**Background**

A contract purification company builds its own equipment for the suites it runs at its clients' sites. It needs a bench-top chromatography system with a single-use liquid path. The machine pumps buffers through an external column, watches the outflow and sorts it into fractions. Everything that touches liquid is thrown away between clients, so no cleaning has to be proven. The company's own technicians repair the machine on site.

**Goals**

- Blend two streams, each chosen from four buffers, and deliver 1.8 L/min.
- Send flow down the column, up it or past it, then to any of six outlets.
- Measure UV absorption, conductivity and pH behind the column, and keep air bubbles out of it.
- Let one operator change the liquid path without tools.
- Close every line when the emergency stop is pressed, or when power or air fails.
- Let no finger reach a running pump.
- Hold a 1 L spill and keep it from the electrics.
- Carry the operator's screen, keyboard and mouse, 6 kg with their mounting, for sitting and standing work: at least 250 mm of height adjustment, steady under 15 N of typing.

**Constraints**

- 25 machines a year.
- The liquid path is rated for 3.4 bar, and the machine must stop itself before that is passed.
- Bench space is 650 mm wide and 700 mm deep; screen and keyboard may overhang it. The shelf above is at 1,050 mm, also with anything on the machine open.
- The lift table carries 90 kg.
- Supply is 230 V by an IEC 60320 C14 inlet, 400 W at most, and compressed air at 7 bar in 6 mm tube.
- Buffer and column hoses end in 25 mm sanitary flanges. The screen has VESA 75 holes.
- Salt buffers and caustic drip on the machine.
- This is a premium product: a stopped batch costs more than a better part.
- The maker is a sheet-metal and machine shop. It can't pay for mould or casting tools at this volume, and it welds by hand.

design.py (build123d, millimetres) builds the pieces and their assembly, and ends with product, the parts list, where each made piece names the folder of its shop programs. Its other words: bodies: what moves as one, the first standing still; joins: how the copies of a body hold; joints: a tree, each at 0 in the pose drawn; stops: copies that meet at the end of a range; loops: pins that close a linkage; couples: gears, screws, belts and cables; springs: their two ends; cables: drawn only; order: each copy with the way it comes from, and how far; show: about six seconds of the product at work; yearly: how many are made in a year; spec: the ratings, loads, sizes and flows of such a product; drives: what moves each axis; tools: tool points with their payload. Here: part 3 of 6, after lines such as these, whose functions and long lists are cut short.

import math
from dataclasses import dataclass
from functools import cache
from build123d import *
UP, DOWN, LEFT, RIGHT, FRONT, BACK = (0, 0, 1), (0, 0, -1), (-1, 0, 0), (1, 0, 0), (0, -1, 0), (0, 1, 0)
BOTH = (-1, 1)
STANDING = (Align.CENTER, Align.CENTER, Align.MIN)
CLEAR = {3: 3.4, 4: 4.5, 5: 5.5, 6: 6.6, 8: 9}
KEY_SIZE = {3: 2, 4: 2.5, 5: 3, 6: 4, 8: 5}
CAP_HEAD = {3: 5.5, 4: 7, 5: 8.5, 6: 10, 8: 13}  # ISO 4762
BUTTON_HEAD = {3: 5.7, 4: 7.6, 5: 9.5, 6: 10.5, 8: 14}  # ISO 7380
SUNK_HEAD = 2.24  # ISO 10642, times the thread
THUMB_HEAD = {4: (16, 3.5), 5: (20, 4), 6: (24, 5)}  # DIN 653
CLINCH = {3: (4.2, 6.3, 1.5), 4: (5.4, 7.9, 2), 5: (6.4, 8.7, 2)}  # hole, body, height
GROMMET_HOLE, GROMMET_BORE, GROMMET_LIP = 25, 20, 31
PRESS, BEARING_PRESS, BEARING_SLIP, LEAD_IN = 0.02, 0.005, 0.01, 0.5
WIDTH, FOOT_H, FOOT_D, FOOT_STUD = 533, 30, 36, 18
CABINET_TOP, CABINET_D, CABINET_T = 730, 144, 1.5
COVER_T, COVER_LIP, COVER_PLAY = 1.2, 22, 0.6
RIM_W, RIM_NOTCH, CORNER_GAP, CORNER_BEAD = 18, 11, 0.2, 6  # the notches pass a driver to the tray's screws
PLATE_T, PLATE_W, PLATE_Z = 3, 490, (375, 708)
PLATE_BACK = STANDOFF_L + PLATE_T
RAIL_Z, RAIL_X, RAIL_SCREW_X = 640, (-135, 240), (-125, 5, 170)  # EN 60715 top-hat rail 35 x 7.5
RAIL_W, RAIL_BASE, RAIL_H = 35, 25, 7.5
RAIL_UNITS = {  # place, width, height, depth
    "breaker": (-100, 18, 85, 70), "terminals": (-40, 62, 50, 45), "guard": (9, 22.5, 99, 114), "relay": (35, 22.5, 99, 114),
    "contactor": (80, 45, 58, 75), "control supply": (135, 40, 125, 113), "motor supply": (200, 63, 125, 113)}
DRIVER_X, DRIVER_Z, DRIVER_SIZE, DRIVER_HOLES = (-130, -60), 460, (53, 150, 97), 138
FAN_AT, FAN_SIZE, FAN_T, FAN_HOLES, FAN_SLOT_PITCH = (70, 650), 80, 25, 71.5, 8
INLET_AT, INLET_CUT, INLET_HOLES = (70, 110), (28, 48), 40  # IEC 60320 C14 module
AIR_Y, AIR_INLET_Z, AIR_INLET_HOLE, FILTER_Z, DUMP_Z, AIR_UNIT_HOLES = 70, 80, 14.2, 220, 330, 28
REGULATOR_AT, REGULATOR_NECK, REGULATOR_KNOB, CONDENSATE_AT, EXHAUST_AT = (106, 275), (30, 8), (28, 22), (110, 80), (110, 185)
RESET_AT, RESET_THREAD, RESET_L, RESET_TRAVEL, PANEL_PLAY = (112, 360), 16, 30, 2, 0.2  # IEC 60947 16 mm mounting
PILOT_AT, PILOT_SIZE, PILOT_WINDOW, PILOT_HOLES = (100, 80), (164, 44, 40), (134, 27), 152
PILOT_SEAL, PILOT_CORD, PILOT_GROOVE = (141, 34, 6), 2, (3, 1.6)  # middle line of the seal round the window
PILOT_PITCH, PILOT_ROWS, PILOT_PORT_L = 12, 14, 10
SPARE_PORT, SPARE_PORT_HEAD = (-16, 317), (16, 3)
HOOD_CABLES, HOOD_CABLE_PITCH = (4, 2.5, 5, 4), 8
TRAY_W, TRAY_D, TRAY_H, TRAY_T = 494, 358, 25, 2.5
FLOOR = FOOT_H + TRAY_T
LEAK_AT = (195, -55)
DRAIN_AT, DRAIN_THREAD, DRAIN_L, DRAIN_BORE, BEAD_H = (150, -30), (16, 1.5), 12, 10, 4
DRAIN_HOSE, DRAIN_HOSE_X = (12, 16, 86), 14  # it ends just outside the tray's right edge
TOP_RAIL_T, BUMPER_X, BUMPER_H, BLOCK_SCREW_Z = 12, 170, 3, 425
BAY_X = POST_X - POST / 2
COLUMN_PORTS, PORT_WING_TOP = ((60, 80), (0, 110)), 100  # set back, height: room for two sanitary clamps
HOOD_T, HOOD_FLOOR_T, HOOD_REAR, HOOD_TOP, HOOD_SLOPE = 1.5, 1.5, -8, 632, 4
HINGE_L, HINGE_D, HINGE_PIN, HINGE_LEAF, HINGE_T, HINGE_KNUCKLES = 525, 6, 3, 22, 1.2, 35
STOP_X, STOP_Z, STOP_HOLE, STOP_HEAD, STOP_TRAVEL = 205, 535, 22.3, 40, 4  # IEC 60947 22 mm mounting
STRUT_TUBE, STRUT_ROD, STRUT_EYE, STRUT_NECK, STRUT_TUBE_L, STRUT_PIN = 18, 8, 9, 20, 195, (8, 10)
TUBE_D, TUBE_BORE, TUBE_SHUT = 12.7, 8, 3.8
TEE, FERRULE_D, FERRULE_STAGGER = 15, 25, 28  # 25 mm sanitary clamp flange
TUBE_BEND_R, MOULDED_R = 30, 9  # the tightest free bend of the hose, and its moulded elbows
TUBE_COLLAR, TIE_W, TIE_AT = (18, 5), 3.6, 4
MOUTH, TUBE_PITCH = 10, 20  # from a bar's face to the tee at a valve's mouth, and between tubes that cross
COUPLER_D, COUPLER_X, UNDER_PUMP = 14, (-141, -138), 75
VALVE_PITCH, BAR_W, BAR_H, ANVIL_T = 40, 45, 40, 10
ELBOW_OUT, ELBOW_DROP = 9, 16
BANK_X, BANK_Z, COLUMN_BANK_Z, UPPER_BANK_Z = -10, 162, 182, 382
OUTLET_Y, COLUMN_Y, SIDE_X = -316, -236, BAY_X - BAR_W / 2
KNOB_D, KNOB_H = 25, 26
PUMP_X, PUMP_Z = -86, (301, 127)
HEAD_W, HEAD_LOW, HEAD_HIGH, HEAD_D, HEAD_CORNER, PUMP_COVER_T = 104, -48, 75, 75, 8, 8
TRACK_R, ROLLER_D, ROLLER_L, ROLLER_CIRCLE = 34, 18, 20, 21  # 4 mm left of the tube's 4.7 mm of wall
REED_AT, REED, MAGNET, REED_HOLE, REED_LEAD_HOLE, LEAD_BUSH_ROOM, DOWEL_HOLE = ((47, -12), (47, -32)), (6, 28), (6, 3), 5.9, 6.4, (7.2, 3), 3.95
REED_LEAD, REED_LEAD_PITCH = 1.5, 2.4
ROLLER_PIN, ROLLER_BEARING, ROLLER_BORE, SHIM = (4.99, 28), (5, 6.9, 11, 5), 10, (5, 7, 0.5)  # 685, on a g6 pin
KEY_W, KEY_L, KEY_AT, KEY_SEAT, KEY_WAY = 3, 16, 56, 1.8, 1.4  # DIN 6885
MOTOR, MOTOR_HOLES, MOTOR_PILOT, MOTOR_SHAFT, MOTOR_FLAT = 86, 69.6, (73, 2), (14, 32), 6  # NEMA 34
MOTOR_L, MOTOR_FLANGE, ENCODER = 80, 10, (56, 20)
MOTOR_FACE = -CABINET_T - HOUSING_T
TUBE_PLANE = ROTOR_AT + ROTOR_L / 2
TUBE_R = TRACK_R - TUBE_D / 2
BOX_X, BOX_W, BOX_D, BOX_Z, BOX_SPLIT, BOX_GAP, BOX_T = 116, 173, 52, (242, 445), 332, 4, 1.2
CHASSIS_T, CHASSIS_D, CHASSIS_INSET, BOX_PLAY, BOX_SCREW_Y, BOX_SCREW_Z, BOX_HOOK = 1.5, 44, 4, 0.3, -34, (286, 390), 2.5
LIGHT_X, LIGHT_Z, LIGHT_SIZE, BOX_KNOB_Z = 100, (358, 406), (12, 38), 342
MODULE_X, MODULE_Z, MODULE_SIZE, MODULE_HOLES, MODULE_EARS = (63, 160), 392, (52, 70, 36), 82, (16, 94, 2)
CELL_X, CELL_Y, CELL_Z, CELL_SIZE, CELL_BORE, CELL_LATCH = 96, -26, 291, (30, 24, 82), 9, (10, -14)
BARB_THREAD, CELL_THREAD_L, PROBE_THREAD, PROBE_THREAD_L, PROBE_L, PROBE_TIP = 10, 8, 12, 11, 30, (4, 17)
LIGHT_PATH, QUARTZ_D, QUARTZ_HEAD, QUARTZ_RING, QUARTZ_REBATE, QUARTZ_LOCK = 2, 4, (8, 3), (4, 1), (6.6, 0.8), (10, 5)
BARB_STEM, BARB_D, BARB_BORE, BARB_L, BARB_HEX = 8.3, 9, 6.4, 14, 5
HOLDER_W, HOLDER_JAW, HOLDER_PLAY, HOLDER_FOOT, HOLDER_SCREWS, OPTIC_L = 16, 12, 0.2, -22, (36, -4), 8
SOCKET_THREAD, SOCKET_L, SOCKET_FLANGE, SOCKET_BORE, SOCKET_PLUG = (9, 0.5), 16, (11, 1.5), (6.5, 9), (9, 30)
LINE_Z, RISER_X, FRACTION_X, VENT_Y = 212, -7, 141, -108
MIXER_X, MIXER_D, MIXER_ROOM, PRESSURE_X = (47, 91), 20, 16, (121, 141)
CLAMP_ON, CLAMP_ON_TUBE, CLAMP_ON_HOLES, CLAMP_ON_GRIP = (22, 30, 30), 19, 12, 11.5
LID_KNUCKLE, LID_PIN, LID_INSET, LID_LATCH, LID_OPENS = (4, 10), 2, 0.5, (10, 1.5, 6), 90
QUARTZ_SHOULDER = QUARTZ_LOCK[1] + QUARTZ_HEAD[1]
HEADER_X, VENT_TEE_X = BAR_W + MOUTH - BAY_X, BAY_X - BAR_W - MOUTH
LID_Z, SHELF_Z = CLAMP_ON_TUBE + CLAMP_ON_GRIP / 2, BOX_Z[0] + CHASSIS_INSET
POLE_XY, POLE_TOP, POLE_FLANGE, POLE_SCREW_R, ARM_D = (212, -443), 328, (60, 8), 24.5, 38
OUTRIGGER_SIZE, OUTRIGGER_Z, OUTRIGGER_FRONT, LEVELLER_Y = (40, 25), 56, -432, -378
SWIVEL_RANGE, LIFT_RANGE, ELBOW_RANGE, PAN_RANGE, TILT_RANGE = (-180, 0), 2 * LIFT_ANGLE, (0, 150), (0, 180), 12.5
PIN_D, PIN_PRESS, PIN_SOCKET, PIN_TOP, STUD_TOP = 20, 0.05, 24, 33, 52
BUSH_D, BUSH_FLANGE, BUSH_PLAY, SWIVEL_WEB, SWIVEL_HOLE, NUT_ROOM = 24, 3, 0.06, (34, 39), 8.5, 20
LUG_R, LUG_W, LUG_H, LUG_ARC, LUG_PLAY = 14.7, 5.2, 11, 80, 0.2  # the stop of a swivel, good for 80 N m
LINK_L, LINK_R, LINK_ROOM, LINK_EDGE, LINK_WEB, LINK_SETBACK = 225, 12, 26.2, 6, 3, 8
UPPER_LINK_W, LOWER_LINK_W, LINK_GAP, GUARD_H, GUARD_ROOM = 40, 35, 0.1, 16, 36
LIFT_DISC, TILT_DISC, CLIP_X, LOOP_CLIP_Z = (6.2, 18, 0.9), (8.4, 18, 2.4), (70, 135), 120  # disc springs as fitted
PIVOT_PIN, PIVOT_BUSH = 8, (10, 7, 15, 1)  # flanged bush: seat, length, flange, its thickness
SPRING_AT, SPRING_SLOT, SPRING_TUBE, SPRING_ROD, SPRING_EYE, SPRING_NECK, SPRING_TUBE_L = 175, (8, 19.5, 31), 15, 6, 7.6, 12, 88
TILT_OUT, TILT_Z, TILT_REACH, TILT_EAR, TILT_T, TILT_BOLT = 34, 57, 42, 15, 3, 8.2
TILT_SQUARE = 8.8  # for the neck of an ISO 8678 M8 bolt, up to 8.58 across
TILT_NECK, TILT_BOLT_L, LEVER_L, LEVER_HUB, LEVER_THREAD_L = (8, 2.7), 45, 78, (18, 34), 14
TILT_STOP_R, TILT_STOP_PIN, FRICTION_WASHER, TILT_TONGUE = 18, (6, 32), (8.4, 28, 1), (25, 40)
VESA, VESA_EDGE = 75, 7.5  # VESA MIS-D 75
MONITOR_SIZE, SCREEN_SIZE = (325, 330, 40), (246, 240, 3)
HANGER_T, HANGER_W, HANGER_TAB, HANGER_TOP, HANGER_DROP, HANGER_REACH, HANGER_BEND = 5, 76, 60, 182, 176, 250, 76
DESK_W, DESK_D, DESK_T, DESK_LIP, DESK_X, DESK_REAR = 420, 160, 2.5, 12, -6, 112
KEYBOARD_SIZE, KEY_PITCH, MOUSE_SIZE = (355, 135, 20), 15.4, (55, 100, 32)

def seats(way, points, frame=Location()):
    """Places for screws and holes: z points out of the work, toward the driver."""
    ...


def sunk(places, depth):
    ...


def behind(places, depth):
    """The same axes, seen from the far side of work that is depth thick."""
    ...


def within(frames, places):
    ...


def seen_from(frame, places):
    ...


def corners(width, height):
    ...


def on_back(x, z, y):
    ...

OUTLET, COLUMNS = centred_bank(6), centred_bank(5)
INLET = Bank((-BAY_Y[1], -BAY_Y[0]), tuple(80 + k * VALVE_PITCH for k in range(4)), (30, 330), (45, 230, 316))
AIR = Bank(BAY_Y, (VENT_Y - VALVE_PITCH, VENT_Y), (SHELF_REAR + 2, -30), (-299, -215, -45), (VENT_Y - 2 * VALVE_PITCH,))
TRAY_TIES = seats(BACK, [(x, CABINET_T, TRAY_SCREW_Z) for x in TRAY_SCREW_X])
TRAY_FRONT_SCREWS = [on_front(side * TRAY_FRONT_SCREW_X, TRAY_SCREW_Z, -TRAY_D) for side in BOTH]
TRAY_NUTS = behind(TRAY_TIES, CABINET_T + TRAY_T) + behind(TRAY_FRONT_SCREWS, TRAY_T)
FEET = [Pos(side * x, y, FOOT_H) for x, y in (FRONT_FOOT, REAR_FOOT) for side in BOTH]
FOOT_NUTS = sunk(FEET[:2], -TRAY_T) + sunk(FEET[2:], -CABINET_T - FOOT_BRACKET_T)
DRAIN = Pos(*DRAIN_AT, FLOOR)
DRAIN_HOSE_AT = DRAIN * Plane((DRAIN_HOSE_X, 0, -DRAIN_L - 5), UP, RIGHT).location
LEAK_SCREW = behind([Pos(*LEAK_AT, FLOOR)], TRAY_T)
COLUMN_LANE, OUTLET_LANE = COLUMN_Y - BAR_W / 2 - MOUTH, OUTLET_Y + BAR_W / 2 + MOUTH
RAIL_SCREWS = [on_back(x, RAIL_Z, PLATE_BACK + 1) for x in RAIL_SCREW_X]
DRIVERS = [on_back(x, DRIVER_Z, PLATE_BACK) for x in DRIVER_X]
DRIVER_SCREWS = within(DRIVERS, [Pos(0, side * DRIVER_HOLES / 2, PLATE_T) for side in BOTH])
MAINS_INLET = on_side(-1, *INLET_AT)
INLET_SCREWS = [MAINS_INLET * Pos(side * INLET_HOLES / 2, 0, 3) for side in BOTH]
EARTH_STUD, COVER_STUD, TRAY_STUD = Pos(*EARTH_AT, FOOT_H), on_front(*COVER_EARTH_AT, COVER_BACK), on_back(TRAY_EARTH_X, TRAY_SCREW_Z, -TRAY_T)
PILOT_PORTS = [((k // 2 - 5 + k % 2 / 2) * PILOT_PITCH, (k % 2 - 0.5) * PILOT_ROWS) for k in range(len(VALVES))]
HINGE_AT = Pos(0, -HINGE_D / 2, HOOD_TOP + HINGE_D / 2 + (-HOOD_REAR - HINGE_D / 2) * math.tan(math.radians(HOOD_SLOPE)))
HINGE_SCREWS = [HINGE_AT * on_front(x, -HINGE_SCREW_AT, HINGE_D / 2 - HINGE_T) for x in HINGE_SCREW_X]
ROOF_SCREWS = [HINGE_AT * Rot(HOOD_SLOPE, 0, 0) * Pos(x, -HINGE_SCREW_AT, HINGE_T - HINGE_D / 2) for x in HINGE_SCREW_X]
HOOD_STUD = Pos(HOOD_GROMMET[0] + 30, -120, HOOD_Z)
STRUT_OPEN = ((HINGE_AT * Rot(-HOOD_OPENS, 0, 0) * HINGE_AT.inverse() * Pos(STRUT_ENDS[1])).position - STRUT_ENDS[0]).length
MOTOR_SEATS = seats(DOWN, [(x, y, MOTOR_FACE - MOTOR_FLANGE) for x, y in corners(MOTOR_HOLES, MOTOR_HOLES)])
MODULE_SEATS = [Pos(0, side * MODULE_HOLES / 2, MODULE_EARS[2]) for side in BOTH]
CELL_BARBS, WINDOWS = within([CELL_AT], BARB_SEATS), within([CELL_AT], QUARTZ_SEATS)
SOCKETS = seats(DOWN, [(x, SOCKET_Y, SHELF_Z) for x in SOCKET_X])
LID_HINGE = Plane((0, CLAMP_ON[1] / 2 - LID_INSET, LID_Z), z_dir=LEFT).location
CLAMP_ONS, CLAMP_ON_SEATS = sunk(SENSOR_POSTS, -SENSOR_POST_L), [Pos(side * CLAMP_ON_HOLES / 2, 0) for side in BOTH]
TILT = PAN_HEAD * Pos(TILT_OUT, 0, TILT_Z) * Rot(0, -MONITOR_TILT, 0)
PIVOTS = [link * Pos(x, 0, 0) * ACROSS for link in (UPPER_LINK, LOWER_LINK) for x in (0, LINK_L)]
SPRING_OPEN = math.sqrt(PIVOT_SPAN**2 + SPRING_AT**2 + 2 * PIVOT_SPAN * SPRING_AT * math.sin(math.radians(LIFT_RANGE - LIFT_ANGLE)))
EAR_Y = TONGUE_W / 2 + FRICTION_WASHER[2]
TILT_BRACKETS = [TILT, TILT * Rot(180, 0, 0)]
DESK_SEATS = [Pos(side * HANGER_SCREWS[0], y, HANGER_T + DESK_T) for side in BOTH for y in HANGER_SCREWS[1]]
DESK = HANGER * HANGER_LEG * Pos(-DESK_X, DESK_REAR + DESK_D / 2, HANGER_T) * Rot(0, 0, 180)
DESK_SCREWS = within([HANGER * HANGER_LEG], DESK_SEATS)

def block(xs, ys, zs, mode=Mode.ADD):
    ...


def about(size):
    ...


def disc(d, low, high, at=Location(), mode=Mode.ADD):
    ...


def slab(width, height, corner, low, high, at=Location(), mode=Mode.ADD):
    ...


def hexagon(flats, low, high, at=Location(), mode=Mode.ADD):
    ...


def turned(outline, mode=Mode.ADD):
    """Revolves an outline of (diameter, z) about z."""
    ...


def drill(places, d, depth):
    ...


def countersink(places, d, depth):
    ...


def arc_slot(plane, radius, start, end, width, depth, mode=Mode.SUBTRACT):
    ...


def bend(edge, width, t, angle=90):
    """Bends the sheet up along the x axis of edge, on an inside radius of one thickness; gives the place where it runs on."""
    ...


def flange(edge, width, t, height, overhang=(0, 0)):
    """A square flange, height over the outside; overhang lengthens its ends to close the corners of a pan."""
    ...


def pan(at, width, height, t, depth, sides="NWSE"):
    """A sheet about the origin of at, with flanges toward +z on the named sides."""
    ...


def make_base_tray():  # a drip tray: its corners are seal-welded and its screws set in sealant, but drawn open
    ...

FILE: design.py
@cache
def make_swivel_pin():
    d = PIN_D + PIN_PRESS
    with BuildPart() as pin:
        turned([(0, -PIN_SOCKET), (d - 1, -PIN_SOCKET), (d, 1 - PIN_SOCKET), (d, PIN_TOP - 1), (d - 1, PIN_TOP), (8, PIN_TOP),
                (8, STUD_TOP - 0.9), (6.2, STUD_TOP), (0, STUD_TOP)])
    return pin.part


@cache
def make_swivel_bush():
    """It slips over the pin; the stop lug passes through its flange and keeps it from turning."""
    d, bore = BUSH_D - BUSH_PLAY, PIN_D + 2 * PIN_PRESS
    with BuildPart() as bush:
        turned([(bore + 1, 0), (ARM_D, 0), (ARM_D, BUSH_FLANGE), (d, BUSH_FLANGE), (d, PIN_TOP - LEAD_IN), (d - 1, PIN_TOP), (bore, PIN_TOP), (bore, LEAD_IN)])
        arc_slot(Plane.XY, LUG_R, *about(LUG_ARC), LUG_W + LUG_PLAY, BUSH_FLANGE)
    return bush.part


@cache
def make_tilt_bracket():
    """Its origin is on the tilt axis, with x toward the monitor. Turned over, it serves for the other side."""
    t, height = TILT_T, VESA + 2 * VESA_EDGE
    root = TILT_REACH - 2 * t
    with BuildPart() as bracket:
        ear = Plane((0, EAR_Y, 0), RIGHT, BACK)
        with BuildSketch(ear) as outline:
            Polygon((-TILT_EAR, -TILT_EAR), (root - 14, -height / 2), (root, -height / 2), (root, height / 2), (root - 14, height / 2), (-TILT_EAR, TILT_EAR), align=None)
            fillet([v for v in outline.vertices() if v.X < root - 1], 10)
        extrude(amount=t)
        flange(Plane((root, EAR_Y, 0), UP, BACK).location, height, t, VESA / 2 + VESA_EDGE - EAR_Y)
        slab(TILT_SQUARE, TILT_SQUARE, 0.3, 0, t, ear.location, Mode.SUBTRACT)  # the bolt's square neck can't turn in it
        arc_slot(ear, TILT_STOP_R, -TILT_RANGE, TILT_RANGE, TILT_STOP_PIN[0] + 0.2, t)
        drill(seats(RIGHT, [(TILT_REACH, VESA / 2, side * VESA / 2) for side in BOTH]), CLEAR[4], t)
    return bracket.part


@cache
def make_keyboard_hanger():
    t, half, pad = HANGER_T, HANGER_W / 2, VESA / 2 + VESA_EDGE
    right = [(half, -HANGER_DROP), (half, -pad - 12), (pad, -pad), (pad, pad), (HANGER_TAB / 2, pad + 30), (HANGER_TAB / 2, HANGER_TOP)]
    with BuildPart() as hanger:
        with BuildSketch() as outline:
            Polygon(*right, *[(-x, y) for x, y in right[::-1]], align=None)
            fillet([v for v in outline.vertices() if v.Y > -HANGER_DROP], 12)
        extrude(amount=t)
        leg_at = bend(Pos(0, -HANGER_DROP) * Rot(0, 0, 180), HANGER_W, t, HANGER_BEND)
        with BuildSketch(Plane(leg_at)) as tongue:
            Rectangle(HANGER_W, HANGER_REACH, align=(Align.CENTER, Align.MIN))
            fillet(tongue.vertices().group_by(Axis.Y)[-1], 8)
        extrude(amount=t)
        drill([Pos(x, y, t) for x, y in corners(VESA, VESA)], CLEAR[4] + 0.5, t)
        drill(sunk(within([leg_at], DESK_SEATS), DESK_T), 3, t)
    return hanger.part


@cache
def make_keyboard_tray():
    with BuildPart() as tray:
        pan(Location(), DESK_W, DESK_D, DESK_T, DESK_LIP, "NS")  # the rear lip keeps the mouse on when the screen leans back
        countersink(seen_from(DESK, DESK_SCREWS), 3, DESK_T)
    return tray.part


# ================================================================ standard parts


@cache
def make_ring(bore, outside, height):
    with BuildPart() as ring:
        disc(outside, 0, height)
        disc(bore, 0, height, mode=Mode.SUBTRACT)
    return ring.part


def shank(d, length):
    return [(0, -length), (0.8 * d, -length), (d, 0.1 * d - length)]


@cache
def make_cap_screw(d, length):
    with BuildPart() as screw:
        turned([*shank(d, length), (d, 0), (CAP_HEAD[d], 0), (CAP_HEAD[d], d), (0, d)])
        hexagon(KEY_SIZE[d] + 0.5, d / 2, d, mode=Mode.SUBTRACT)
    return screw.part


@cache
def make_button_screw(d, length):
    head, height = BUTTON_HEAD[d], 0.55 * d
    with BuildPart() as screw:
        turned([*shank(d, length), (d, 0), (head, 0), (head, 0.15 * height), (0.85 * head, 0.5 * height), (0.45 * head, height), (0, height)])
        hexagon(KEY_SIZE[d], 0.4 * height, height, mode=Mode.SUBTRACT)
    return screw.part


@cache
def make_sunk_screw(d, length):
    with BuildPart() as screw:
        turned([*shank(d, length), (d, (1 - SUNK_HEAD) * d / 2), (SUNK_HEAD * d, 0), (0, 0)])
        hexagon(KEY_SIZE[d], -0.4 * d, 0, mode=Mode.SUBTRACT)
    return screw.part


@cache
def make_set_screw(d, length):
    with BuildPart() as screw:
        turned([*shank(d, length), (d, 0), (0, 0)])
        hexagon(d / 2, -0.45 * d, 0, mode=Mode.SUBTRACT)
    return screw.part


@cache
def make_thumb_screw(d, length):
    head, height = THUMB_HEAD[d]
    with BuildPart() as screw:
        turned([*shank(d, length), (d, 0), (head - 1, 0), (head, 0.5), (head, height - 0.5), (head - 1, height), (0, height)])
    return screw.part


@cache
def make_clamp_knob():
    with BuildPart() as knob:
        turned([*shank(6, 20), (6, 0), (14, 0), (14, 6), (KNOB_D, 9), (KNOB_D, KNOB_H - 3), (KNOB_D - 6, KNOB_H), (0, KNOB_H)])
        with PolarLocations(KNOB_D / 2 + 2, 6):
            Cylinder(4, KNOB_H, align=STANDING, mode=Mode.SUBTRACT)
    return knob.part


@cache
def make_shoulder_screw(d, length):  # ISO 7379
    with BuildPart() as screw:
        turned([*shank(6, 11), (6, 0), (d, 0), (d, length), (13, length), (13, length + 5.5), (0, length + 5.5)])
        hexagon(4, length + 2.2, length + 5.5, mode=Mode.SUBTRACT)
    return screw.part


@cache
def make_square_neck_bolt():  # ISO 8678
    flats, height = TILT_NECK
    with BuildPart() as bolt:
        turned([*shank(8, TILT_BOLT_L), (8, 0), (20, 0), (20, 0.8), (15, 3.2), (7, 4.6), (0, 4.8)])
        slab(flats, flats, 0.6, -height, 0)
    return bolt.part


@cache
def make_clamping_lever():
    d, height = LEVER_HUB
    with BuildPart() as lever:
        disc(d, 0, height)
        with BuildSketch(Plane.XZ) as arm:
            with Locations(Pos(0, height - 6) * Rot(0, 0, 20)):
                RectangleRounded(LEVER_L, 8, 3, align=(Align.MIN, Align.CENTER))
        extrude(arm.sketch, 6, both=True)
        drill(behind([Location()], 0), 8, LEVER_THREAD_L)
    return lever.part


@cache
def make_nut(d, flats, height, insert=0):
    with BuildPart() as nut:
        hexagon(flats, 0, height)
        if insert:
            disc(flats - 1, height, height + insert)
        disc(d, 0, height + insert, mode=Mode.SUBTRACT)
    return nut.part


@cache
def make_clinch_nut(d):
    hole, body, height = CLINCH[d]
    with BuildPart() as nut:
        turned([(d, -0.9), (hole, -0.9), (hole, 0), (body, 0), (body, height), (d, height)])
    return nut.part


@cache
def make_dowel(d, length):
    with BuildPart() as dowel:
        turned([(0, 0), (0.8 * d, 0), (d, 0.1 * d), (d, length - 0.1 * d), (0.8 * d, length), (0, length)])
    return dowel.part


@cache
def make_o_ring(bore, cord):
    with BuildPart() as ring:
        Torus((bore + cord) / 2, cord / 2)
    return ring.part


def make_inner_ring(bearing):
    return make_ring(bearing[0], bearing[1], bearing[3])


def make_outer_ring(bearing):
    return make_ring(bearing[1] + 0.6, bearing[2], bearing[3])


@cache
def make_key():
    with BuildPart() as key:
        with BuildSketch(Plane.YZ):
            SlotOverall(KEY_L, KEY_W, rotation=90)
        extrude(amount=KEY_W)
    return key.part


@cache
def make_pivot_bush():
    seat, length, rim, thick = PIVOT_BUSH
    with BuildPart() as bush:
        turned([(PIVOT_PIN + 0.05, -length + thick), (seat, -length + thick), (seat, 0), (rim, 0), (rim, thick), (PIVOT_PIN + 0.05, thick)])
    return bush.part


@cache
def make_plug():
    with BuildPart() as plug:
        turned([(NUT_ROOM - 3, -4), (NUT_ROOM - 0.5, -4), (NUT_ROOM + 0.5, -3), (NUT_ROOM + 0.5, 0), (NUT_ROOM - 6, 0.8), (0, 0.8), (0, -1), (NUT_ROOM - 3, -1)])
    return plug.part


@cache
def make_grommet(cables=()):
    """Open, or with a web that grips each of the cables in a hole of its own."""
    t = CABINET_T
    with BuildPart() as grommet:
        turned([(GROMMET_BORE, 2), (GROMMET_LIP - 2, 2), (GROMMET_LIP, 0), (GROMMET_HOLE, 0), (GROMMET_HOLE, -t),
                (GROMMET_HOLE + 1.6, -t), (GROMMET_HOLE - 1, -t - 2), (GROMMET_BORE, -t - 2)])
        if cables:
            disc(GROMMET_BORE, -t - 2, 2)
        for d, spot in zip(cables, corners(HOOD_CABLE_PITCH, HOOD_CABLE_PITCH)):
            drill([Pos(*spot, 2)], d, t + 4)
    return grommet.part


@cache
def make_gland():
    with BuildPart() as gland:
        turned([(0, -8), (12, -8), (12, 5.5), (16.8, 5.5), (16.8, 16), (15.9, 17), (12, 22), (0, 22)])
        hexagon(15, 0, 3.5)
        drill([Pos(0, 0, 22)], 6.5, 30)
    return gland.part


@cache
def make_blanking_plug():
    d, height = SPARE_PORT_HEAD
    with BuildPart() as plug:
        turned([*shank(12, 8), (12, 0), (d, 0), (d, height - 1), (d - 2, height), (0, height)])
        hexagon(6, 0, height, mode=Mode.SUBTRACT)
    return plug.part


@cache
def make_lead_bush():
    """Solid rubber, which seals in the wall and on each of a cover switch's two leads."""
    t, hole = CABINET_T, REED_LEAD_HOLE
    with BuildPart() as bush:
        turned([(0, 1.5), (7.8, 1.5), (7.8, 0), (hole, 0), (hole, -t), (hole + 0.6, -t), (hole - 0.6, -t - 2), (0, -t - 2)])
        drill([Pos(0, side * REED_LEAD_PITCH / 2, 1.5) for side in BOTH], REED_LEAD, t + 3.5)
    return bush.part


@cache
def make_reed_switch():
    d, length = REED
    with BuildPart() as switch:
        disc(d - 0.4, -length, 0)
        for z in (-1.5, -4.5, -7.5):
            disc(d, z - 0.5, z)
    return switch.part


@cache
def make_cable_clip():
    with BuildPart() as clip:
        block(about(19), about(19), (0, 1.2))
        block(about(10), about(9), (0, 9.5))
        disc(6, -5, 5, Plane((0, 0, 5), z_dir=RIGHT).location, Mode.SUBTRACT)
    return clip.part


@cache
def make_tube_tie():
    with BuildPart() as tie:
        disc(TUBE_D + 2, *about(TIE_W))
        block((TUBE_D / 2, TUBE_D / 2 + 5), about(5), about(TIE_W + 2))
        disc(TUBE_D - 0.3, *about(TIE_W + 2), mode=Mode.SUBTRACT)
    return tie.part


@cache
def make_bumper():
    with BuildPart() as bumper:
        Cone(4.2, 5, BUMPER_H, align=(Align.CENTER, Align.CENTER, Align.MAX))
    return bumper.part


@cache
def make_foot():
    with BuildPart() as foot:
        turned([(0, -FOOT_H), (FOOT_D - 12, -FOOT_H), (FOOT_D - 5, 6 - FOOT_H), (FOOT_D, 0), (8, 0), (8, FOOT_STUD - 1), (6.5, FOOT_STUD), (0, FOOT_STUD)])
    return foot.part


@cache
def make_tray_drain():
    with BuildPart() as drain:
        turned([(DRAIN_BORE, 1.5), (26, 1.5), (28, 0), (DRAIN_THREAD[0], 0), (DRAIN_THREAD[0], -DRAIN_L), (DRAIN_BORE, -DRAIN_L)])
    return drain.part


@cache
def make_drain_elbow():
    tail = Plane((0, 0, -DRAIN_L - 5), z_dir=RIGHT).location
    with BuildPart() as elbow:
        disc(24, -2 * DRAIN_L, -TRAY_T)
        disc(12, 0, 34, tail)
        drill([Location()], DRAIN_THREAD[0], DRAIN_L + 1)
        drill([Location()], DRAIN_BORE, 2 * DRAIN_L - 2)
        disc(8, 0, 34, tail, Mode.SUBTRACT)
    return elbow.part


@cache
def make_drain_cock():
    """Drawn shut, with its wing across the flow. The free tail takes a hose to a bottle."""
    with BuildPart() as cock:
        disc(DRAIN_HOSE[0], -15, 35)
        disc(18, 0, 20)
        disc(10, 0, 14, Plane((0, 0, 10), z_dir=BACK).location)
        block(about(20), (12, 22), (8, 12))
        disc(8, -15, 6, mode=Mode.SUBTRACT)
        disc(8, 14, 35, mode=Mode.SUBTRACT)
    return cock.part


@cache
def make_sealant_bead():
    """What runs down the cabinet's front is shed into the tray."""
    with BuildPart() as bead:
        with BuildSketch(Plane.YZ):
            Polygon((-TRAY_T, 0), (0, 0), (0, BEAD_H), align=None)
        extrude(amount=TRAY_W / 2 - TRAY_T - 0.2, both=True)
    return bead.part


@cache
def make_corner_bead():
    """Inside an upper corner of the cabinet, it closes the seam and the notches that the bends leave at its ends."""
    with BuildPart() as bead:
        with BuildSketch(Plane.XZ):
            Polygon((0, 0), (CORNER_BEAD, 0), (0, CORNER_BEAD), align=None)
        extrude(amount=CABINET_D, dir=BACK)
    return bead.part


@cache
def make_leveller():
    with BuildPart() as foot:
        turned([*shank(8, 15), (8, 20), (20, 22), (FOOT_D - 4, 34), (FOOT_D - 4, OUTRIGGER_Z), (0, OUTRIGGER_Z)])
        hexagon(13, 0, 6.5)
    return foot.part


@cache
def make_earth_lug():
    with BuildPart() as lug:
        disc(8, 0, 0.8)
        block(about(4), (0, 14), (0, 0.8))
        block(about(4), (9, 14), (0, 4))
        disc(4.3, 0, 0.8, mode=Mode.SUBTRACT)
    return lug.part


# ================================================================ bought units


def eye(d, hole, thick, z):
    pin = Plane((0, 0, z), z_dir=RIGHT).location
    disc(d, *about(thick), pin)
    disc(hole, *about(thick), pin, Mode.SUBTRACT)


@cache
def make_gas_rod(rod, tube, piston_at, pin, thick):
    with BuildPart() as part:
        disc(min(rod, thick - 1), pin / 2 + 1, 12)
        disc(rod, 12, piston_at)
        disc(tube - 3.2, piston_at, piston_at + 4)
        eye(pin + 7, pin + 0.1, thick, 0)
    return part.part


@cache
def make_gas_tube(rod, tube, length, neck, tube_l, pin, thick):
    low, high = length - neck - tube_l, length - neck
    with BuildPart() as part:
        turned([(rod + 0.1, low), (tube - 2, low), (tube, low + 1), (tube, high - 1), (tube - 2, high), (0, high), (0, high - 1.5),
                (tube - 3, high - 1.5), (tube - 3, low + 10), (rod + 0.1, low + 10)])
        disc(thick - 1, high, length - pin / 2 - 1)
        eye(pin + 7, pin + 0.1, thick, length)
    return part.part


def hinge_leaf(frame, odd, screws):
    """One leaf of the piano hinge, with every other knuckle. In frame, it lies toward -y under the pin."""
    step, along = HINGE_L / HINGE_KNUCKLES, Plane.YZ.location
    with Locations(frame * Pos(0, -HINGE_D / 2 - 0.3, -HINGE_D / 2)):
        Box(HINGE_L, HINGE_LEAF - HINGE_D / 2, HINGE_T, align=(Align.CENTER, Align.MAX, Align.MIN))
    middles = [(k + 0.5) * step - HINGE_L / 2 for k in range(odd, HINGE_KNUCKLES, 2)]
    with Locations(*[frame * Pos(x, 0, -HINGE_D / 2) for x in middles]):
        Box(step - 0.4, HINGE_D, HINGE_T, align=(Align.CENTER, Align.MAX, Align.MIN))
    with Locations(*[Pos(x, 0, 0) * along for x in middles]):
        Cylinder(HINGE_D / 2, step - 0.4)
    disc(HINGE_PIN + 0.1 * odd, *about(HINGE_L), along, Mode.SUBTRACT if odd else Mode.ADD)
    drill(seen_from(HINGE_AT, screws), CLEAR[4], HINGE_T)


@cache
def make_fixed_leaf():
    with BuildPart() as leaf:
        hinge_leaf(Rot(90, 0, 0), 0, HINGE_SCREWS)
    return leaf.part


@cache
def make_hood_leaf():
    with BuildPart() as leaf:
        hinge_leaf(Rot(HOOD_SLOPE, 0, 0), 1, ROOF_SCREWS)
    return leaf.part


@cache
def make_stop_switch():
    with BuildPart() as switch:
        turned([(0, -45), (20, -45), (20, -16), (22, -16), (22, 0), (29, 0), (29, 8), (26, 10), (18.2, 10), (18.2, 0), (0, 0)])
    return switch.part


@cache
def make_stop_button():
    with BuildPart() as button:
        disc(STOP_HEAD, 16, 28)
        fillet(button.edges().group_by(Axis.Z)[-1], 7)
        disc(18, STOP_TRAVEL, 16)
    return button.part


@cache
def make_reset_switch():
    with BuildPart() as switch:
        turned([(0, -RESET_L), (14, -RESET_L), (14, -12), (RESET_THREAD, -12), (RESET_THREAD, 0), (19, 0), (19, 5), (13.2, 5), (13.2, 0), (0, 0)])
    return switch.part


@cache
def make_reset_button():
    with BuildPart() as button:
        disc(13, RESET_TRAVEL, 7)
        fillet(button.edges().group_by(Axis.Z)[-1], 1)
    return button.part


@cache
def make_lamp():
    with BuildPart() as lamp:
        turned([(0, -18), (5, -18), (5, -12), (6, -12), (6, 0), (7.5, 0), (7, 1.5), (4, 2.5), (0, 3)])
    return lamp.part


@cache
def make_light_bar():
    width, height = LIGHT_SIZE
    with BuildPart() as light:
        slab(width + 2, height + 4, 2, 0, 1.5)
        slab(width - 0.2, height - 0.2, 1, -10, 0)
        block(about(6), about(height + 0.8), (-BOX_T - 1.5, -BOX_T))
    return light.part


@cache
def make_din_rail():
    with BuildPart() as rail:
        with BuildSketch(Plane.YZ):
            base, rim = RAIL_BASE / 2, RAIL_W / 2
            half = [(base + 1, 0), (base + 1, RAIL_H - 1), (rim, RAIL_H - 1), (rim, RAIL_H), (base, RAIL_H), (base, 1)]
            Polygon(*half, *[(-y, z) for y, z in half[::-1]], align=None)
        extrude(amount=(RAIL_X[1] - RAIL_X[0]) / 2, both=True)
        drill(seen_from(DIN_RAIL, RAIL_SCREWS), CLEAR[5], 1)
    return rail.part


@cache
def make_rail_unit(name):
    _, width, height, depth = RAIL_UNITS[name]
    with BuildPart() as unit:
        block(about(width), about(height), (3.5, RAIL_H + depth))
        block(about(width), about(RAIL_W + 0.2), (RAIL_H - 1, RAIL_H), Mode.SUBTRACT)
        block(about(width), about(RAIL_W - 1.2), (0, RAIL_H), Mode.SUBTRACT)
        for side in BOTH:  # the terminals lie in steps
            block(about(width), (side * height / 2, side * (height / 2 - 12)), (RAIL_H + depth - 12, RAIL_H + depth), Mode.SUBTRACT)
    return unit.part


@cache
def make_stepper_driver():
    width, height, depth = DRIVER_SIZE
    with BuildPart() as driver:
        block(about(width), about(height), (0, PLATE_T))
        block(about(width), about(DRIVER_HOLES - 12), (0, depth))
        with Locations((-width / 2, 0, depth / 2 + 5)), GridLocations(0, 9, 1, 13):
            Box(24, 6, depth, mode=Mode.SUBTRACT)
        drill(seen_from(DRIVERS[0], DRIVER_SCREWS[:2]), CLEAR[4], PLATE_T)
    return driver.part


@cache
def make_fan():
    low, high = -CABINET_T - FAN_T, -CABINET_T
    with BuildPart() as fan:
        slab(FAN_SIZE, FAN_SIZE, 4, low, high)
        disc(FAN_SIZE - 4, low, high, mode=Mode.SUBTRACT)
        disc(32, low, high - 2)
        with Locations((0, 0, low + 1)), PolarLocations(0, 2, 45, 180):
            Box(FAN_SIZE - 2, 4, 2)
        with Locations((0, 0, (low + high) / 2)), PolarLocations(25, 7):
            Box(22, 20, 1.2, rotation=(45, 0, 0))
        drill([Pos(x, y, high) for x, y in corners(FAN_HOLES, FAN_HOLES)], 4, FAN_T)
    return fan.part


@cache
def make_mains_inlet():
    with BuildPart() as inlet:
        slab(INLET_HOLES + 10, INLET_CUT[1] + 10, 4, 0, 3)
        slab(INLET_CUT[0] - 0.4, INLET_CUT[1] - 0.4, 1, -35, 0)
        slab(24, 16, 2, -14, 3, Pos(0, -12), Mode.SUBTRACT)
        slab(18, 11, 1, 3, 6, Pos(0, 15))
        drill(seen_from(MAINS_INLET, INLET_SCREWS), CLEAR[3], 3)
    return inlet.part


@cache
def make_air_inlet():
    with BuildPart() as union:
        disc(14, -20, 0)
        hexagon(17, 0, 5)
        disc(12, 5, 12)
        disc(6, -20, 12, mode=Mode.SUBTRACT)
    return union.part


def air_unit_body(height):
    block(about(40), about(height), (-CABINET_T - 40, -CABINET_T))
    drill([Pos(side * AIR_UNIT_HOLES / 2, 0, -CABINET_T) for side in BOTH], 4, 10)


@cache
def make_air_filter():
    with BuildPart() as unit:
        air_unit_body(36)
        disc(30, -80, 0, Plane((0, 0, -CABINET_T - 20), z_dir=BACK).location)
    return unit.part


@cache
def make_regulator():
    """Its knob, with the gauge in its face, stands outside the cabinet."""
    with BuildPart() as regulator:
        block(about(40), about(36), (-CABINET_T - 40, -CABINET_T))
        disc(REGULATOR_NECK[0], -CABINET_T, REGULATOR_NECK[1])
        disc(REGULATOR_KNOB[0], 0, REGULATOR_KNOB[1])
        drill([Pos(0, 0, REGULATOR_KNOB[1])], REGULATOR_KNOB[0] - 5, 1)
    return regulator.part


@cache
def make_dump_valve():
    with BuildPart() as valve:
        air_unit_body(30)
        slab(22, 28, 2, -CABINET_T - 70, -CABINET_T - 40)
    return valve.part


def round_the_window(width, height, mode=Mode.ADD):
    """A band on the middle line of the valve island's seal, from the floor of its groove."""
    length, across, corner = PILOT_SEAL
    with BuildSketch(Plane.XY.offset(-CABINET_T - PILOT_GROOVE[1])) as band:
        RectangleRounded(length + width, across + width, corner + width / 2)
        RectangleRounded(length - width, across - width, corner - width / 2, mode=Mode.SUBTRACT)
    extrude(band.sketch, height, mode=mode)


@cache
def make_pilot_seal():
    with BuildPart() as seal:
        round_the_window(PILOT_CORD, PILOT_CORD)
    return seal.part


@cache
def make_pilot_manifold():
    width, height, depth = PILOT_SIZE
    with BuildPart() as manifold:
        block(about(width), about(height), (-CABINET_T - depth, -CABINET_T))
        round_the_window(*PILOT_GROOVE, Mode.SUBTRACT)
        with Locations(*[(x, y, -CABINET_T) for x, y in PILOT_PORTS]):
            Cylinder(4, PILOT_PORT_L + CABINET_T, align=STANDING)
        with Locations(*[(x, 1.5 * y, -CABINET_T - depth) for x, y in PILOT_PORTS]):
            Box(10, 18, 28, align=(Align.CENTER, Align.CENTER, Align.MAX))
        drill([Pos(side * PILOT_HOLES / 2, 0, -CABINET_T) for side in BOTH], 4, 10)
    return manifold.part


@cache
def make_air_elbow():
    stub = Plane((0, 0, ELBOW_OUT), z_dir=FRONT).location
    with BuildPart() as elbow:
        disc(5, -4, 0)
        hexagon(9, 0, 3)
        slab(10, 10, 2, 3, ELBOW_OUT + 5)
        disc(9, 4, ELBOW_DROP, stub)
        disc(2.5, -4, ELBOW_OUT + 2.5, mode=Mode.SUBTRACT)
        disc(4, 0, ELBOW_DROP, stub, Mode.SUBTRACT)
    return elbow.part


@cache
def make_motor_stator():
    rear = MOTOR_FACE - MOTOR_L
    with BuildPart() as stator:
        slab(MOTOR, MOTOR, 6, rear, MOTOR_FACE)
        with Locations(*[(x, y, rear) for x, y in corners(MOTOR, MOTOR)]):
            Box(29, 29, MOTOR_L - MOTOR_FLANGE, align=STANDING, mode=Mode.SUBTRACT)
        disc(MOTOR_PILOT[0], MOTOR_FACE, MOTOR_FACE + MOTOR_PILOT[1])
        slab(ENCODER[0], ENCODER[0], 8, rear - ENCODER[1], rear)
        drill(MOTOR_SEATS, CLEAR[5], MOTOR_FLANGE)
        disc(52.4, rear + 10, MOTOR_FACE - 10, mode=Mode.SUBTRACT)
        disc(MOTOR_SHAFT[0] + 0.05, rear + 2, 0, mode=Mode.SUBTRACT)
    return stator.part


@cache
def make_motor_rotor():
    d, length = MOTOR_SHAFT
    with BuildPart() as rotor:
        disc(d, MOTOR_FACE - MOTOR_L + 3, MOTOR_FACE + length)
        disc(52, MOTOR_FACE - MOTOR_L + 10.1, MOTOR_FACE - 10.1)
        block((MOTOR_FLAT, d), about(d), (MOTOR_FACE + 7, MOTOR_FACE + length), Mode.SUBTRACT)
    return rotor.part


@cache
def make_module():
    width, height, depth = MODULE_SIZE
    with BuildPart() as module:
        slab(width, height, 2, 0, depth)
        slab(*MODULE_EARS[:2], 3, 0, MODULE_EARS[2])
        drill(MODULE_SEATS, CLEAR[4], MODULE_EARS[2])
    return module.part


@cache
def make_clamp_on_sensor():
    """Its open lid stands upright on the ledge behind the hinge."""
    (length, width, height), (knuckle, between) = CLAMP_ON, LID_KNUCKLE
    with BuildPart() as sensor:
        slab(length, width, 3, 0, LID_Z)
        block(about(length), about(CLAMP_ON_GRIP), (LID_Z - CLAMP_ON_GRIP, LID_Z), Mode.SUBTRACT)
        block(about(length - 6), (width / 2, width / 2 - LID_INSET + height - LID_Z), (CLAMP_ON_TUBE, LID_Z - LID_INSET))
        disc(knuckle, *about(length), LID_HINGE)
        disc(knuckle + 0.2, *about(between + 0.2), LID_HINGE, Mode.SUBTRACT)
        disc(LID_PIN, *about(length), LID_HINGE)
        drill(behind(CLAMP_ON_SEATS, 0), 3, 10)
    return sensor.part


@cache
def make_sensor_lid():  # it presses the tube onto the transducers; the catch inside its latch is left out
    (length, width, height), (knuckle, between), (latch_w, latch_t, latch_l) = CLAMP_ON, LID_KNUCKLE, LID_LATCH
    with BuildPart() as lid:
        slab(length, width, 3, LID_Z, height)
        disc(knuckle + 0.2, *about(length), LID_HINGE, Mode.SUBTRACT)
        disc(knuckle + 0.2, *about(between), LID_HINGE)
        disc(LID_PIN + 0.1, *about(between), LID_HINGE, Mode.SUBTRACT)
        block(about(latch_w), (-width / 2 - latch_t, -width / 2), (LID_Z - latch_l, height))
    return lid.part


def key_and_code(code, d, low, high, mode):
    """Two ribs on a plug's nose, or their grooves: the angle between them lets each plug into its own socket only."""
    with Locations(*[Rot(0, 0, angle) * Pos(0, 0, low) for angle in (0, code)]):
        Box(d / 2 + 0.5, 1 if mode == Mode.ADD else 1.2, high - low, align=(Align.MIN, Align.CENTER, Align.MIN), mode=mode)


@cache
def make_sensor_socket(code):
    (d, _), (rim, lip), (bore, depth) = SOCKET_THREAD, SOCKET_FLANGE, SOCKET_BORE
    with BuildPart() as socket:
        turned([(0, -SOCKET_L), (d, -SOCKET_L), (d, 0), (rim, 0), (rim, lip), (bore + 1, lip), (bore, lip - LEAD_IN), (bore, lip - depth + 4),
                (bore + 0.8, lip - depth + 4), (bore + 0.8, lip - depth), (0, lip - depth)])
        key_and_code(code, bore + 0.1, lip - depth + 4, lip, Mode.SUBTRACT)
    return socket.part


@cache
def make_sensor_plug(code):
    """Its latch snaps into the socket's groove, and lets go when its sleeve is pulled."""
    (d, length), lip, (bore, depth) = SOCKET_PLUG, SOCKET_FLANGE[1], SOCKET_BORE
    nose, tip = bore - 0.1, lip - depth + 0.5
    with BuildPart() as plug:
        turned([(0, tip), (nose - 0.6, tip), (bore + 0.7, tip + 3.4), (nose, tip + 3.4), (nose, lip), (d, lip), (d, lip + 0.65 * length),
                (d - 2, lip + 0.7 * length), (d / 2, lip + length), (0, lip + length)])
        key_and_code(code, nose, tip + 4, lip, Mode.ADD)
    return plug.part


def barb(root, way=1):
    return [(BARB_STEM, root), (BARB_STEM, root + way * 8), (BARB_D, root + way * 8), (BARB_BORE + 0.8, root + way * BARB_L), (BARB_BORE, root + way * BARB_L)]


@cache
def make_inline_unit(length, room=0):  # the mixer's vanes are left out of its room
    with BuildPart() as unit:
        turned([*barb(0, -1)[::-1], (MIXER_D, 0), (MIXER_D, length), *barb(length)])
        if room:
            disc(room, 2, length - 2, mode=Mode.SUBTRACT)
    return unit.part


@cache
def make_barb_coupler():
    length = COUPLER_X[1] - COUPLER_X[0]
    with BuildPart() as coupler:
        turned([*barb(0, -1)[::-1], (COUPLER_D, 0), (COUPLER_D, length), *barb(length)])
    return coupler.part


@cache
def make_barb_fitting():
    with BuildPart() as fitting:
        turned([(BARB_BORE, 1 - CELL_THREAD_L), (BARB_THREAD, 1 - CELL_THREAD_L), (BARB_THREAD, BARB_HEX), *barb(BARB_HEX)])
        hexagon(13, 0, BARB_HEX)
        disc(BARB_BORE, 0, BARB_HEX, mode=Mode.SUBTRACT)
    return fitting.part


@cache
def make_probe():
    with BuildPart() as probe:
        disc(PROBE_THREAD, 1 - PROBE_THREAD_L, PROBE_L)
        disc(PROBE_TIP[0], -PROBE_TIP[1], 0)
        hexagon(14, 0, 6)
    return probe.part


@cache
def make_quartz_rod():
    with BuildPart() as window:
        disc(QUARTZ_HEAD[0], 0, QUARTZ_HEAD[1])
        disc(QUARTZ_D, QUARTZ_SHOULDER - (CELL_SIZE[0] - LIGHT_PATH) / 2, 0)
    return window.part


@cache
def make_window_lock():
    d, length = QUARTZ_LOCK
    with BuildPart() as screw:
        disc(d, -length, 0)
        hexagon(d / 2, -length, 0, mode=Mode.SUBTRACT)
    return screw.part


@cache
def make_fibre_head():
    with BuildPart() as head:
        disc(6, -10, 0)
        slab(10, 10, 1, 0, OPTIC_L)
    return head.part


@cache
def make_leak_probe():
    with BuildPart() as probe:
        disc(26, 0, 18)
        with GridLocations(18, 0, 2, 1):
            Box(4, 26, 4, mode=Mode.SUBTRACT)
        drill(behind([Location()], 0), 5, 10)
    return probe.part


@cache
def make_panel_pc():
    width, height, depth = MONITOR_SIZE
    with BuildPart() as case:
        slab(width, height, 3, 0, depth)
        chamfer(case.edges().group_by(Axis.Z)[-1], 1.5)
        block(about(SCREEN_SIZE[0]), about(SCREEN_SIZE[1]), (depth - SCREEN_SIZE[2] - 2, depth), Mode.SUBTRACT)
        disc(4, depth - 1, depth, Pos(18 - width / 2, 22 - height / 2), Mode.SUBTRACT)
        drill(behind([Pos(x, y) for x, y in corners(VESA, VESA)], 0), 4, 10)
    return case.part


@cache
def make_screen():
    with BuildPart() as screen:
        block(about(SCREEN_SIZE[0]), about(SCREEN_SIZE[1]), (MONITOR_SIZE[2] - SCREEN_SIZE[2] - 2, MONITOR_SIZE[2] - 2))
    return screen.part


KEY_ROWS = [[1.5, 1, 1.5, 7, 1.5, 1, 1.5], [2.25, *[1] * 10, 2.75], [1.75, *[1] * 11, 2.25], [1.5, *[1] * 12, 1.5], [*[1] * 13, 2], [1] * 15]
KEY_PADS = [(15.3, 0), (16.3, 0), (17.3, 0), (16.3, 1), *[(15.3 + i, j) for i in range(3) for j in (3, 4, 5)], *[(18.6 + i, j) for i in range(4) for j in range(5)]]


@cache
def make_keyboard():
    width, depth, height = KEYBOARD_SIZE
    keys = [(sum(row[:k]), j, wide) for j, row in enumerate(KEY_ROWS) for k, wide in enumerate(row)] + [(i, j, 1) for i, j in KEY_PADS]
    with BuildPart() as keyboard:
        slab(width, depth, 5, 0, height)
        chamfer(keyboard.edges().group_by(Axis.Z)[-1], 3)
        with BuildSketch(Plane.XY.offset(height)):
            for start, row, wide in keys:
                with Locations(((start + wide / 2 - 11.3) * KEY_PITCH, (row - 2.3 + 0.3 * (row == 5)) * (KEY_PITCH + 2))):
                    Rectangle(wide * KEY_PITCH - 3, KEY_PITCH - 1)
        extrude(amount=6)
    return keyboard.part


@cache
def make_mouse():
    width, length, height = MOUSE_SIZE
    with BuildPart() as mouse:
        slab(width, length, 24, 0, height)
        fillet(mouse.edges().group_by(Axis.Z)[-1], 20)
        block(about(1), (8, length / 2), (height - 6, height), Mode.SUBTRACT)
        disc(16, -3, 3, Plane((0, 22, height - 6.5), z_dir=RIGHT).location)
    return mouse.part


# ================================================================ tube set


def arcs(points, radius):
    """Start, middle and end of the bend at each corner of a run; a fourth number on a corner is its own radius."""
    spots, bends = [Vector(*tuple(point)[:3]) for point in points], []
    for before, corner, after, given in zip(spots, spots[1:], spots[2:], points[1:]):
        r = (*given, radius)[3]
        back, on = (before - corner).normalized(), (after - corner).normalized()
        half = math.radians(back.get_angle(on)) / 2
        reach = r / math.tan(half)
        bends.append((corner + back * reach, corner + (back + on).normalized() * (r / math.sin(half) - r), corner + on * reach))
    return spots[0], bends, spots[-1]

def tubing(runs, tees, ferrules, collars=()):
    """Lengths of tube with overmoulded tees, sanitary flanges and collars. A corner without a radius of its own is a moulded elbow."""

    def pipes(d, short, mode):
        for points in runs:
            start, bends, end = arcs(points, MOULDED_R)
            first, last = (bends[0][0], bends[-1][2]) if bends else (end, start)
            start += (first - start).normalized() * short * (tuple(points[0]) in tees)
            end += (last - end).normalized() * short * (tuple(points[-1]) in tees)
            stops = [start, *[p for arc in bends for p in (arc[0], arc[2])], end]
            with BuildLine() as path:
                for a, b in zip(stops[::2], stops[1::2]):
                    if (b - a).length > 0.001:
                        Line(a, b)
                for arc in bends:
                    ThreePointArc(*arc)
            with BuildSketch(Plane(start, z_dir=first - start)) as section:
                Circle(d / 2)
            sweep(section.sketch, path.wire(), mode=mode)

    if tees:
        with Locations(*tees):
            Box(TEE, TEE, TEE)
    pipes(TUBE_D, TUBE_D / 2 + 0.3, Mode.ADD)
    for points in runs:
        for corner, arc in zip(points[1:], arcs(points, MOULDED_R)[1]):
            if len(corner) == 3:
                with BuildLine() as turn:
                    ThreePointArc(*arc)
                with BuildSketch(Plane(arc[0], z_dir=Vector(corner) - arc[0])) as sleeve:
                    Circle(TEE / 2)
                sweep(sleeve.sketch, turn.wire())
    for place in ferrules:
        disc(FERRULE_D, -3, 0, place)
        disc(TEE, -12, 0, place)
    for place in collars:
        disc(TUBE_COLLAR[0], -TUBE_COLLAR[1], 0, place)
    pipes(TUBE_BORE, TUBE_BORE / 2 + 0.2, Mode.SUBTRACT)
    if tees:
        with Locations(*tees):
            Box(TUBE_BORE + 1, TUBE_BORE + 1, TUBE_BORE + 1, mode=Mode.SUBTRACT)


def tube_z(bank_top):
    return bank_top - TUBE_D / 2


LINE_Y, FREE_END_X = -TUBE_PLANE, BAY_X + 19
LOW_Z, HIGH_Z = tube_z(BANK_Z), tube_z(COLUMN_BANK_Z)
UNDER_Z = LOW_Z - 22
CELL_IN, CELL_OUT = (tuple(place.position) for place in sunk(CELL_BARBS, -BARB_HEX))
INLET_ENDS = [(-FREE_END_X - k % 2 * FERRULE_STAGGER, -x, tube_z(top)) for top in (UPPER_BANK_Z, BANK_Z) for k, x in enumerate(INLET.valves)]
OUTLET_ENDS = [(BANK_X + x, OUTLET_Y - BAR_W / 2, LOW_Z) for x in OUTLET.valves]
COLUMN_ENDS = [(FREE_END_X, COLUMN_LANE + back, z) for back, z in COLUMN_PORTS]
VENT_END = (FREE_END_X, VENT_Y, LOW_Z)


def inlet_manifold(ends, pump_z):
    """Four inlets, their header, and the suction line to the coupler under a pump."""
    z, under = ends[0][2], pump_z - UNDER_PUMP
    branches = [(HEADER_X, y, z) for _, y, _ in ends]
    run = [ends[-1], branches[-1], (HEADER_X, LINE_Y, z), (HEADER_X, LINE_Y, under), (COUPLER_X[0], LINE_Y, under)]
    with BuildPart() as manifold:
        tubing([run, *zip(ends[:-1], branches)], branches[:-1], seats(LEFT, ends))
    return manifold.part


@cache
def make_inlet_manifold_a():  # its drop through the flow sensor is unbraided; it sees suction only
    return inlet_manifold(INLET_ENDS[:4], PUMP_Z[0])


@cache
def make_inlet_manifold_b():
    return inlet_manifold(INLET_ENDS[4:], PUMP_Z[1])


@cache
def make_supply_manifold():
    """Both pump elements, and all that they put under pressure up to the mixer.

    Its wall is silicone on layers of expanded PTFE, which bear the rollers and pass the sensors' ultrasound as a braid would not.
    It works at 7 bar and bursts at 25, seven times the machine's 3.4.
    """
    left, right, blend = PUMP_X - TUBE_R, PUMP_X + TUBE_R, (RISER_X, LINE_Y, LINE_Z)
    under_b = PUMP_Z[1] - UNDER_PUMP
    outlets = [[(right, LINE_Y, LINE_Z, TUBE_BEND_R), (MIXER_X[0], LINE_Y, LINE_Z)], [(right, LINE_Y, under_b), (RISER_X, LINE_Y, under_b), blend]]
    runs = [[(COUPLER_X[1], LINE_Y, z - UNDER_PUMP), (left, LINE_Y, z - UNDER_PUMP), (left, LINE_Y, z + TUBE_R, TUBE_R), (right, LINE_Y, z + TUBE_R, TUBE_R), *outlet]
            for z, outlet in zip(PUMP_Z, outlets)]
    with BuildPart() as manifold:
        tubing(runs, [blend], [], [Pos(x, LINE_Y, z + HEAD_LOW) for x in (left, right) for z in PUMP_Z])
    return manifold.part


@cache
def make_column_manifold():
    """The air vent, the stop valve, and the bridge that sends flow down the column (valves 3 and 1), up it (2 and 4) or past it (5).

    In down-flow the stream passes the very mouth of each shut valve: the feed those of 5 and 2, the line to the column's top that
    of 4, the line from its foot that of 2, and the return those of 4 and 5. Each stub is little more than half the bar, 3 bores.
    """
    v1, v2, v3, v4, v5 = (BANK_X + x for x in COLUMNS.valves)
    header, outside, past_bank, free = VENT_TEE_X, BAY_X + 11, BANK_X + COLUMNS.span[1] + MOUTH, TUBE_BEND_R
    front, past_leg, rear = COLUMN_LANE, COLUMN_LANE - 2, COLUMN_Y + BAR_W / 2 + MOUTH
    stop_y, in_y, feed_y, out_y = AIR.valves[0], AIR.slots[0], rear + TUBE_PITCH, rear + 2 * TUBE_PITCH
    vent, bypass, feed = (header, VENT_Y, LOW_Z), (v5, past_leg, HIGH_Z), (v2, rear, HIGH_Z)
    foot, top = (v2, front, HIGH_Z), (v4, front, HIGH_Z)
    returns = [(v4, rear, HIGH_Z), (v5, rear, HIGH_Z)]
    (_, foot_y, foot_z), (_, _, top_z) = COLUMN_ENDS
    runs = [
        [(PRESSURE_X[1], LINE_Y, LINE_Z), (header, LINE_Y, LINE_Z), (header, LINE_Y, LOW_Z, free), (header, stop_y, LOW_Z),
         (outside, stop_y, LOW_Z), (outside, in_y, LOW_Z), (past_bank, in_y, LOW_Z, free), (past_bank, past_leg, HIGH_Z), bypass],
        [vent, VENT_END],
        [bypass, (v5, past_leg, UNDER_Z), (past_bank, past_leg, UNDER_Z), (past_bank, feed_y, UNDER_Z, free), (v2, feed_y, UNDER_Z, free), (v2, feed_y, HIGH_Z), feed],
        [feed, (v3, rear, HIGH_Z), (v3, front, HIGH_Z), top],
        [top, (v4, front, top_z, free), COLUMN_ENDS[1]],
        [COLUMN_ENDS[0], (header, foot_y, foot_z, free), (header, front, foot_z, free), (v2, front, foot_z, free), foot],
        [foot, (v1, front, HIGH_Z), (v1, out_y, HIGH_Z, free), (v4, out_y, HIGH_Z, free), returns[0]],
        returns,
        [returns[1], (v5, out_y, HIGH_Z, free), (CELL_X, CELL_Y, HIGH_Z, free), CELL_IN],
        [feed, foot], [top, returns[0]], [bypass, returns[1]],
    ]
    with BuildPart() as manifold:
        tubing(runs, [vent, bypass, feed, foot, top, *returns], seats(RIGHT, [VENT_END, *COLUMN_ENDS]))
    return manifold.part


@cache
def make_fraction_manifold():  # the six legs run on to their bags; they are cut off at the bar
    """From the flow cell to the six outlets."""
    x, under = FRACTION_X, UNDER_Z
    branches = [(end[0], OUTLET_LANE, LOW_Z) for end in OUTLET_ENDS]
    run = [CELL_OUT, (x, *CELL_OUT[1:]), (x, CELL_Y, under, TUBE_BEND_R), (x, OUTLET_LANE, under), (x, OUTLET_LANE, LOW_Z), branches[0], OUTLET_ENDS[0]]
    with BuildPart() as manifold:
        tubing([run, *zip(OUTLET_ENDS[1:], branches[1:])], branches[1:], [])
    return manifold.part


# ================================================================ assembly

DIN_RAIL = on_back(sum(RAIL_X) / 2, RAIL_Z, PLATE_BACK)
EARTH_NUT_H, TRAY_STUD_NUT = 3.2, TRAY_STUD * Pos(0, 0, TRAY_T)
EARTH_STUDS = [EARTH_STUD, HOOD_STUD, COVER_STUD, TRAY_STUD]
EARTH_LUGS = [stud * Pos(0, 0, z) for stud, z in zip(EARTH_STUDS, (CABINET_T, HOOD_FLOOR_T, COVER_T, TRAY_T + EARTH_NUT_H))]
ALONG_LINE = [Plane((x, LINE_Y, LINE_Z), z_dir=RIGHT).location for x in (*MIXER_X, PRESSURE_X[0])]
TIES = [*[Plane((x + side * TIE_AT, LINE_Y, LINE_Z), FRONT, RIGHT).location for ends in (MIXER_X, PRESSURE_X) for side, x in zip(BOTH, ends)],
        *sunk(CELL_BARBS, -BARB_HEX - TIE_AT),
        *[Plane((x + side * TIE_AT, LINE_Y, z - UNDER_PUMP), FRONT, RIGHT).location for z in PUMP_Z for side, x in zip(BOTH, COUPLER_X)]]
COUPLERS = seats(RIGHT, [(COUPLER_X[0], LINE_Y, z - UNDER_PUMP) for z in PUMP_Z])
SOCKET_NUTS, SOCKET_NUT = behind(SOCKETS, CHASSIS_T), (11, 2)
ROLLER_SPACER = (5.1, SHIM[1], ROLLER_L - 2 * ROLLER_BEARING[3])
STRUT = (STRUT_ROD, STRUT_TUBE)
STRUT_PISTON = STRUT_OPEN - STRUT_NECK - STRUT_TUBE_L + 10
SPRING_PISTON = SPRING_OPEN - SPRING_NECK - SPRING_TUBE_L + 13
SPACER_L = (LINK_ROOM - SPRING_EYE) / 2 - 0.1
TILT_SIDES = [bracket * Plane((0, 0, 0), z_dir=BACK).location for bracket in TILT_BRACKETS]
LIFT_BOLT = PIVOTS[0] * Pos(0, 0, UPPER_LINK_W / 2)  # with its disc spring it draws the link's cheeks onto the bushes' flanges
LIFT_FAR_SIDE, TILT_FAR_SIDE = behind([LIFT_BOLT], UPPER_LINK_W)[0], TILT_SIDES[1] * Pos(0, 0, EAR_Y + TILT_T)
TILT_LEVER = TILT * Plane((0, -EAR_Y - TILT_T - TILT_DISC[2], 0), UP, FRONT).location
NYLON_T, WAVE_GAP = 1.6, 0.6

if __name__ == "__main__":
    assembly = Compound(children=[
        Location() * make_base_tray(),  # Base tray-1
        *[place * make_foot() for place in FEET],  # Foot
        *[place * make_nut(8, 13, 6.8, 2.4) for place in FOOT_NUTS],  # Foot nut
        *[place * make_clinch_nut(5) for place in TRAY_NUTS],  # Tray nut
        *[place * make_button_screw(5, 8) for place in TRAY_TIES + TRAY_FRONT_SCREWS],  # Tray screw
        Pos(*LEAK_AT, FLOOR) * make_leak_probe(),  # Leak probe-1
        LEAK_SCREW[0] * make_button_screw(5, 10),  # Leak probe screw-1
        DRAIN * make_tray_drain(),  # Tray drain-1
        DRAIN * make_drain_elbow(),  # Drain elbow-1
        DRAIN_HOSE_AT * make_ring(*DRAIN_HOSE),  # Drain hose-1
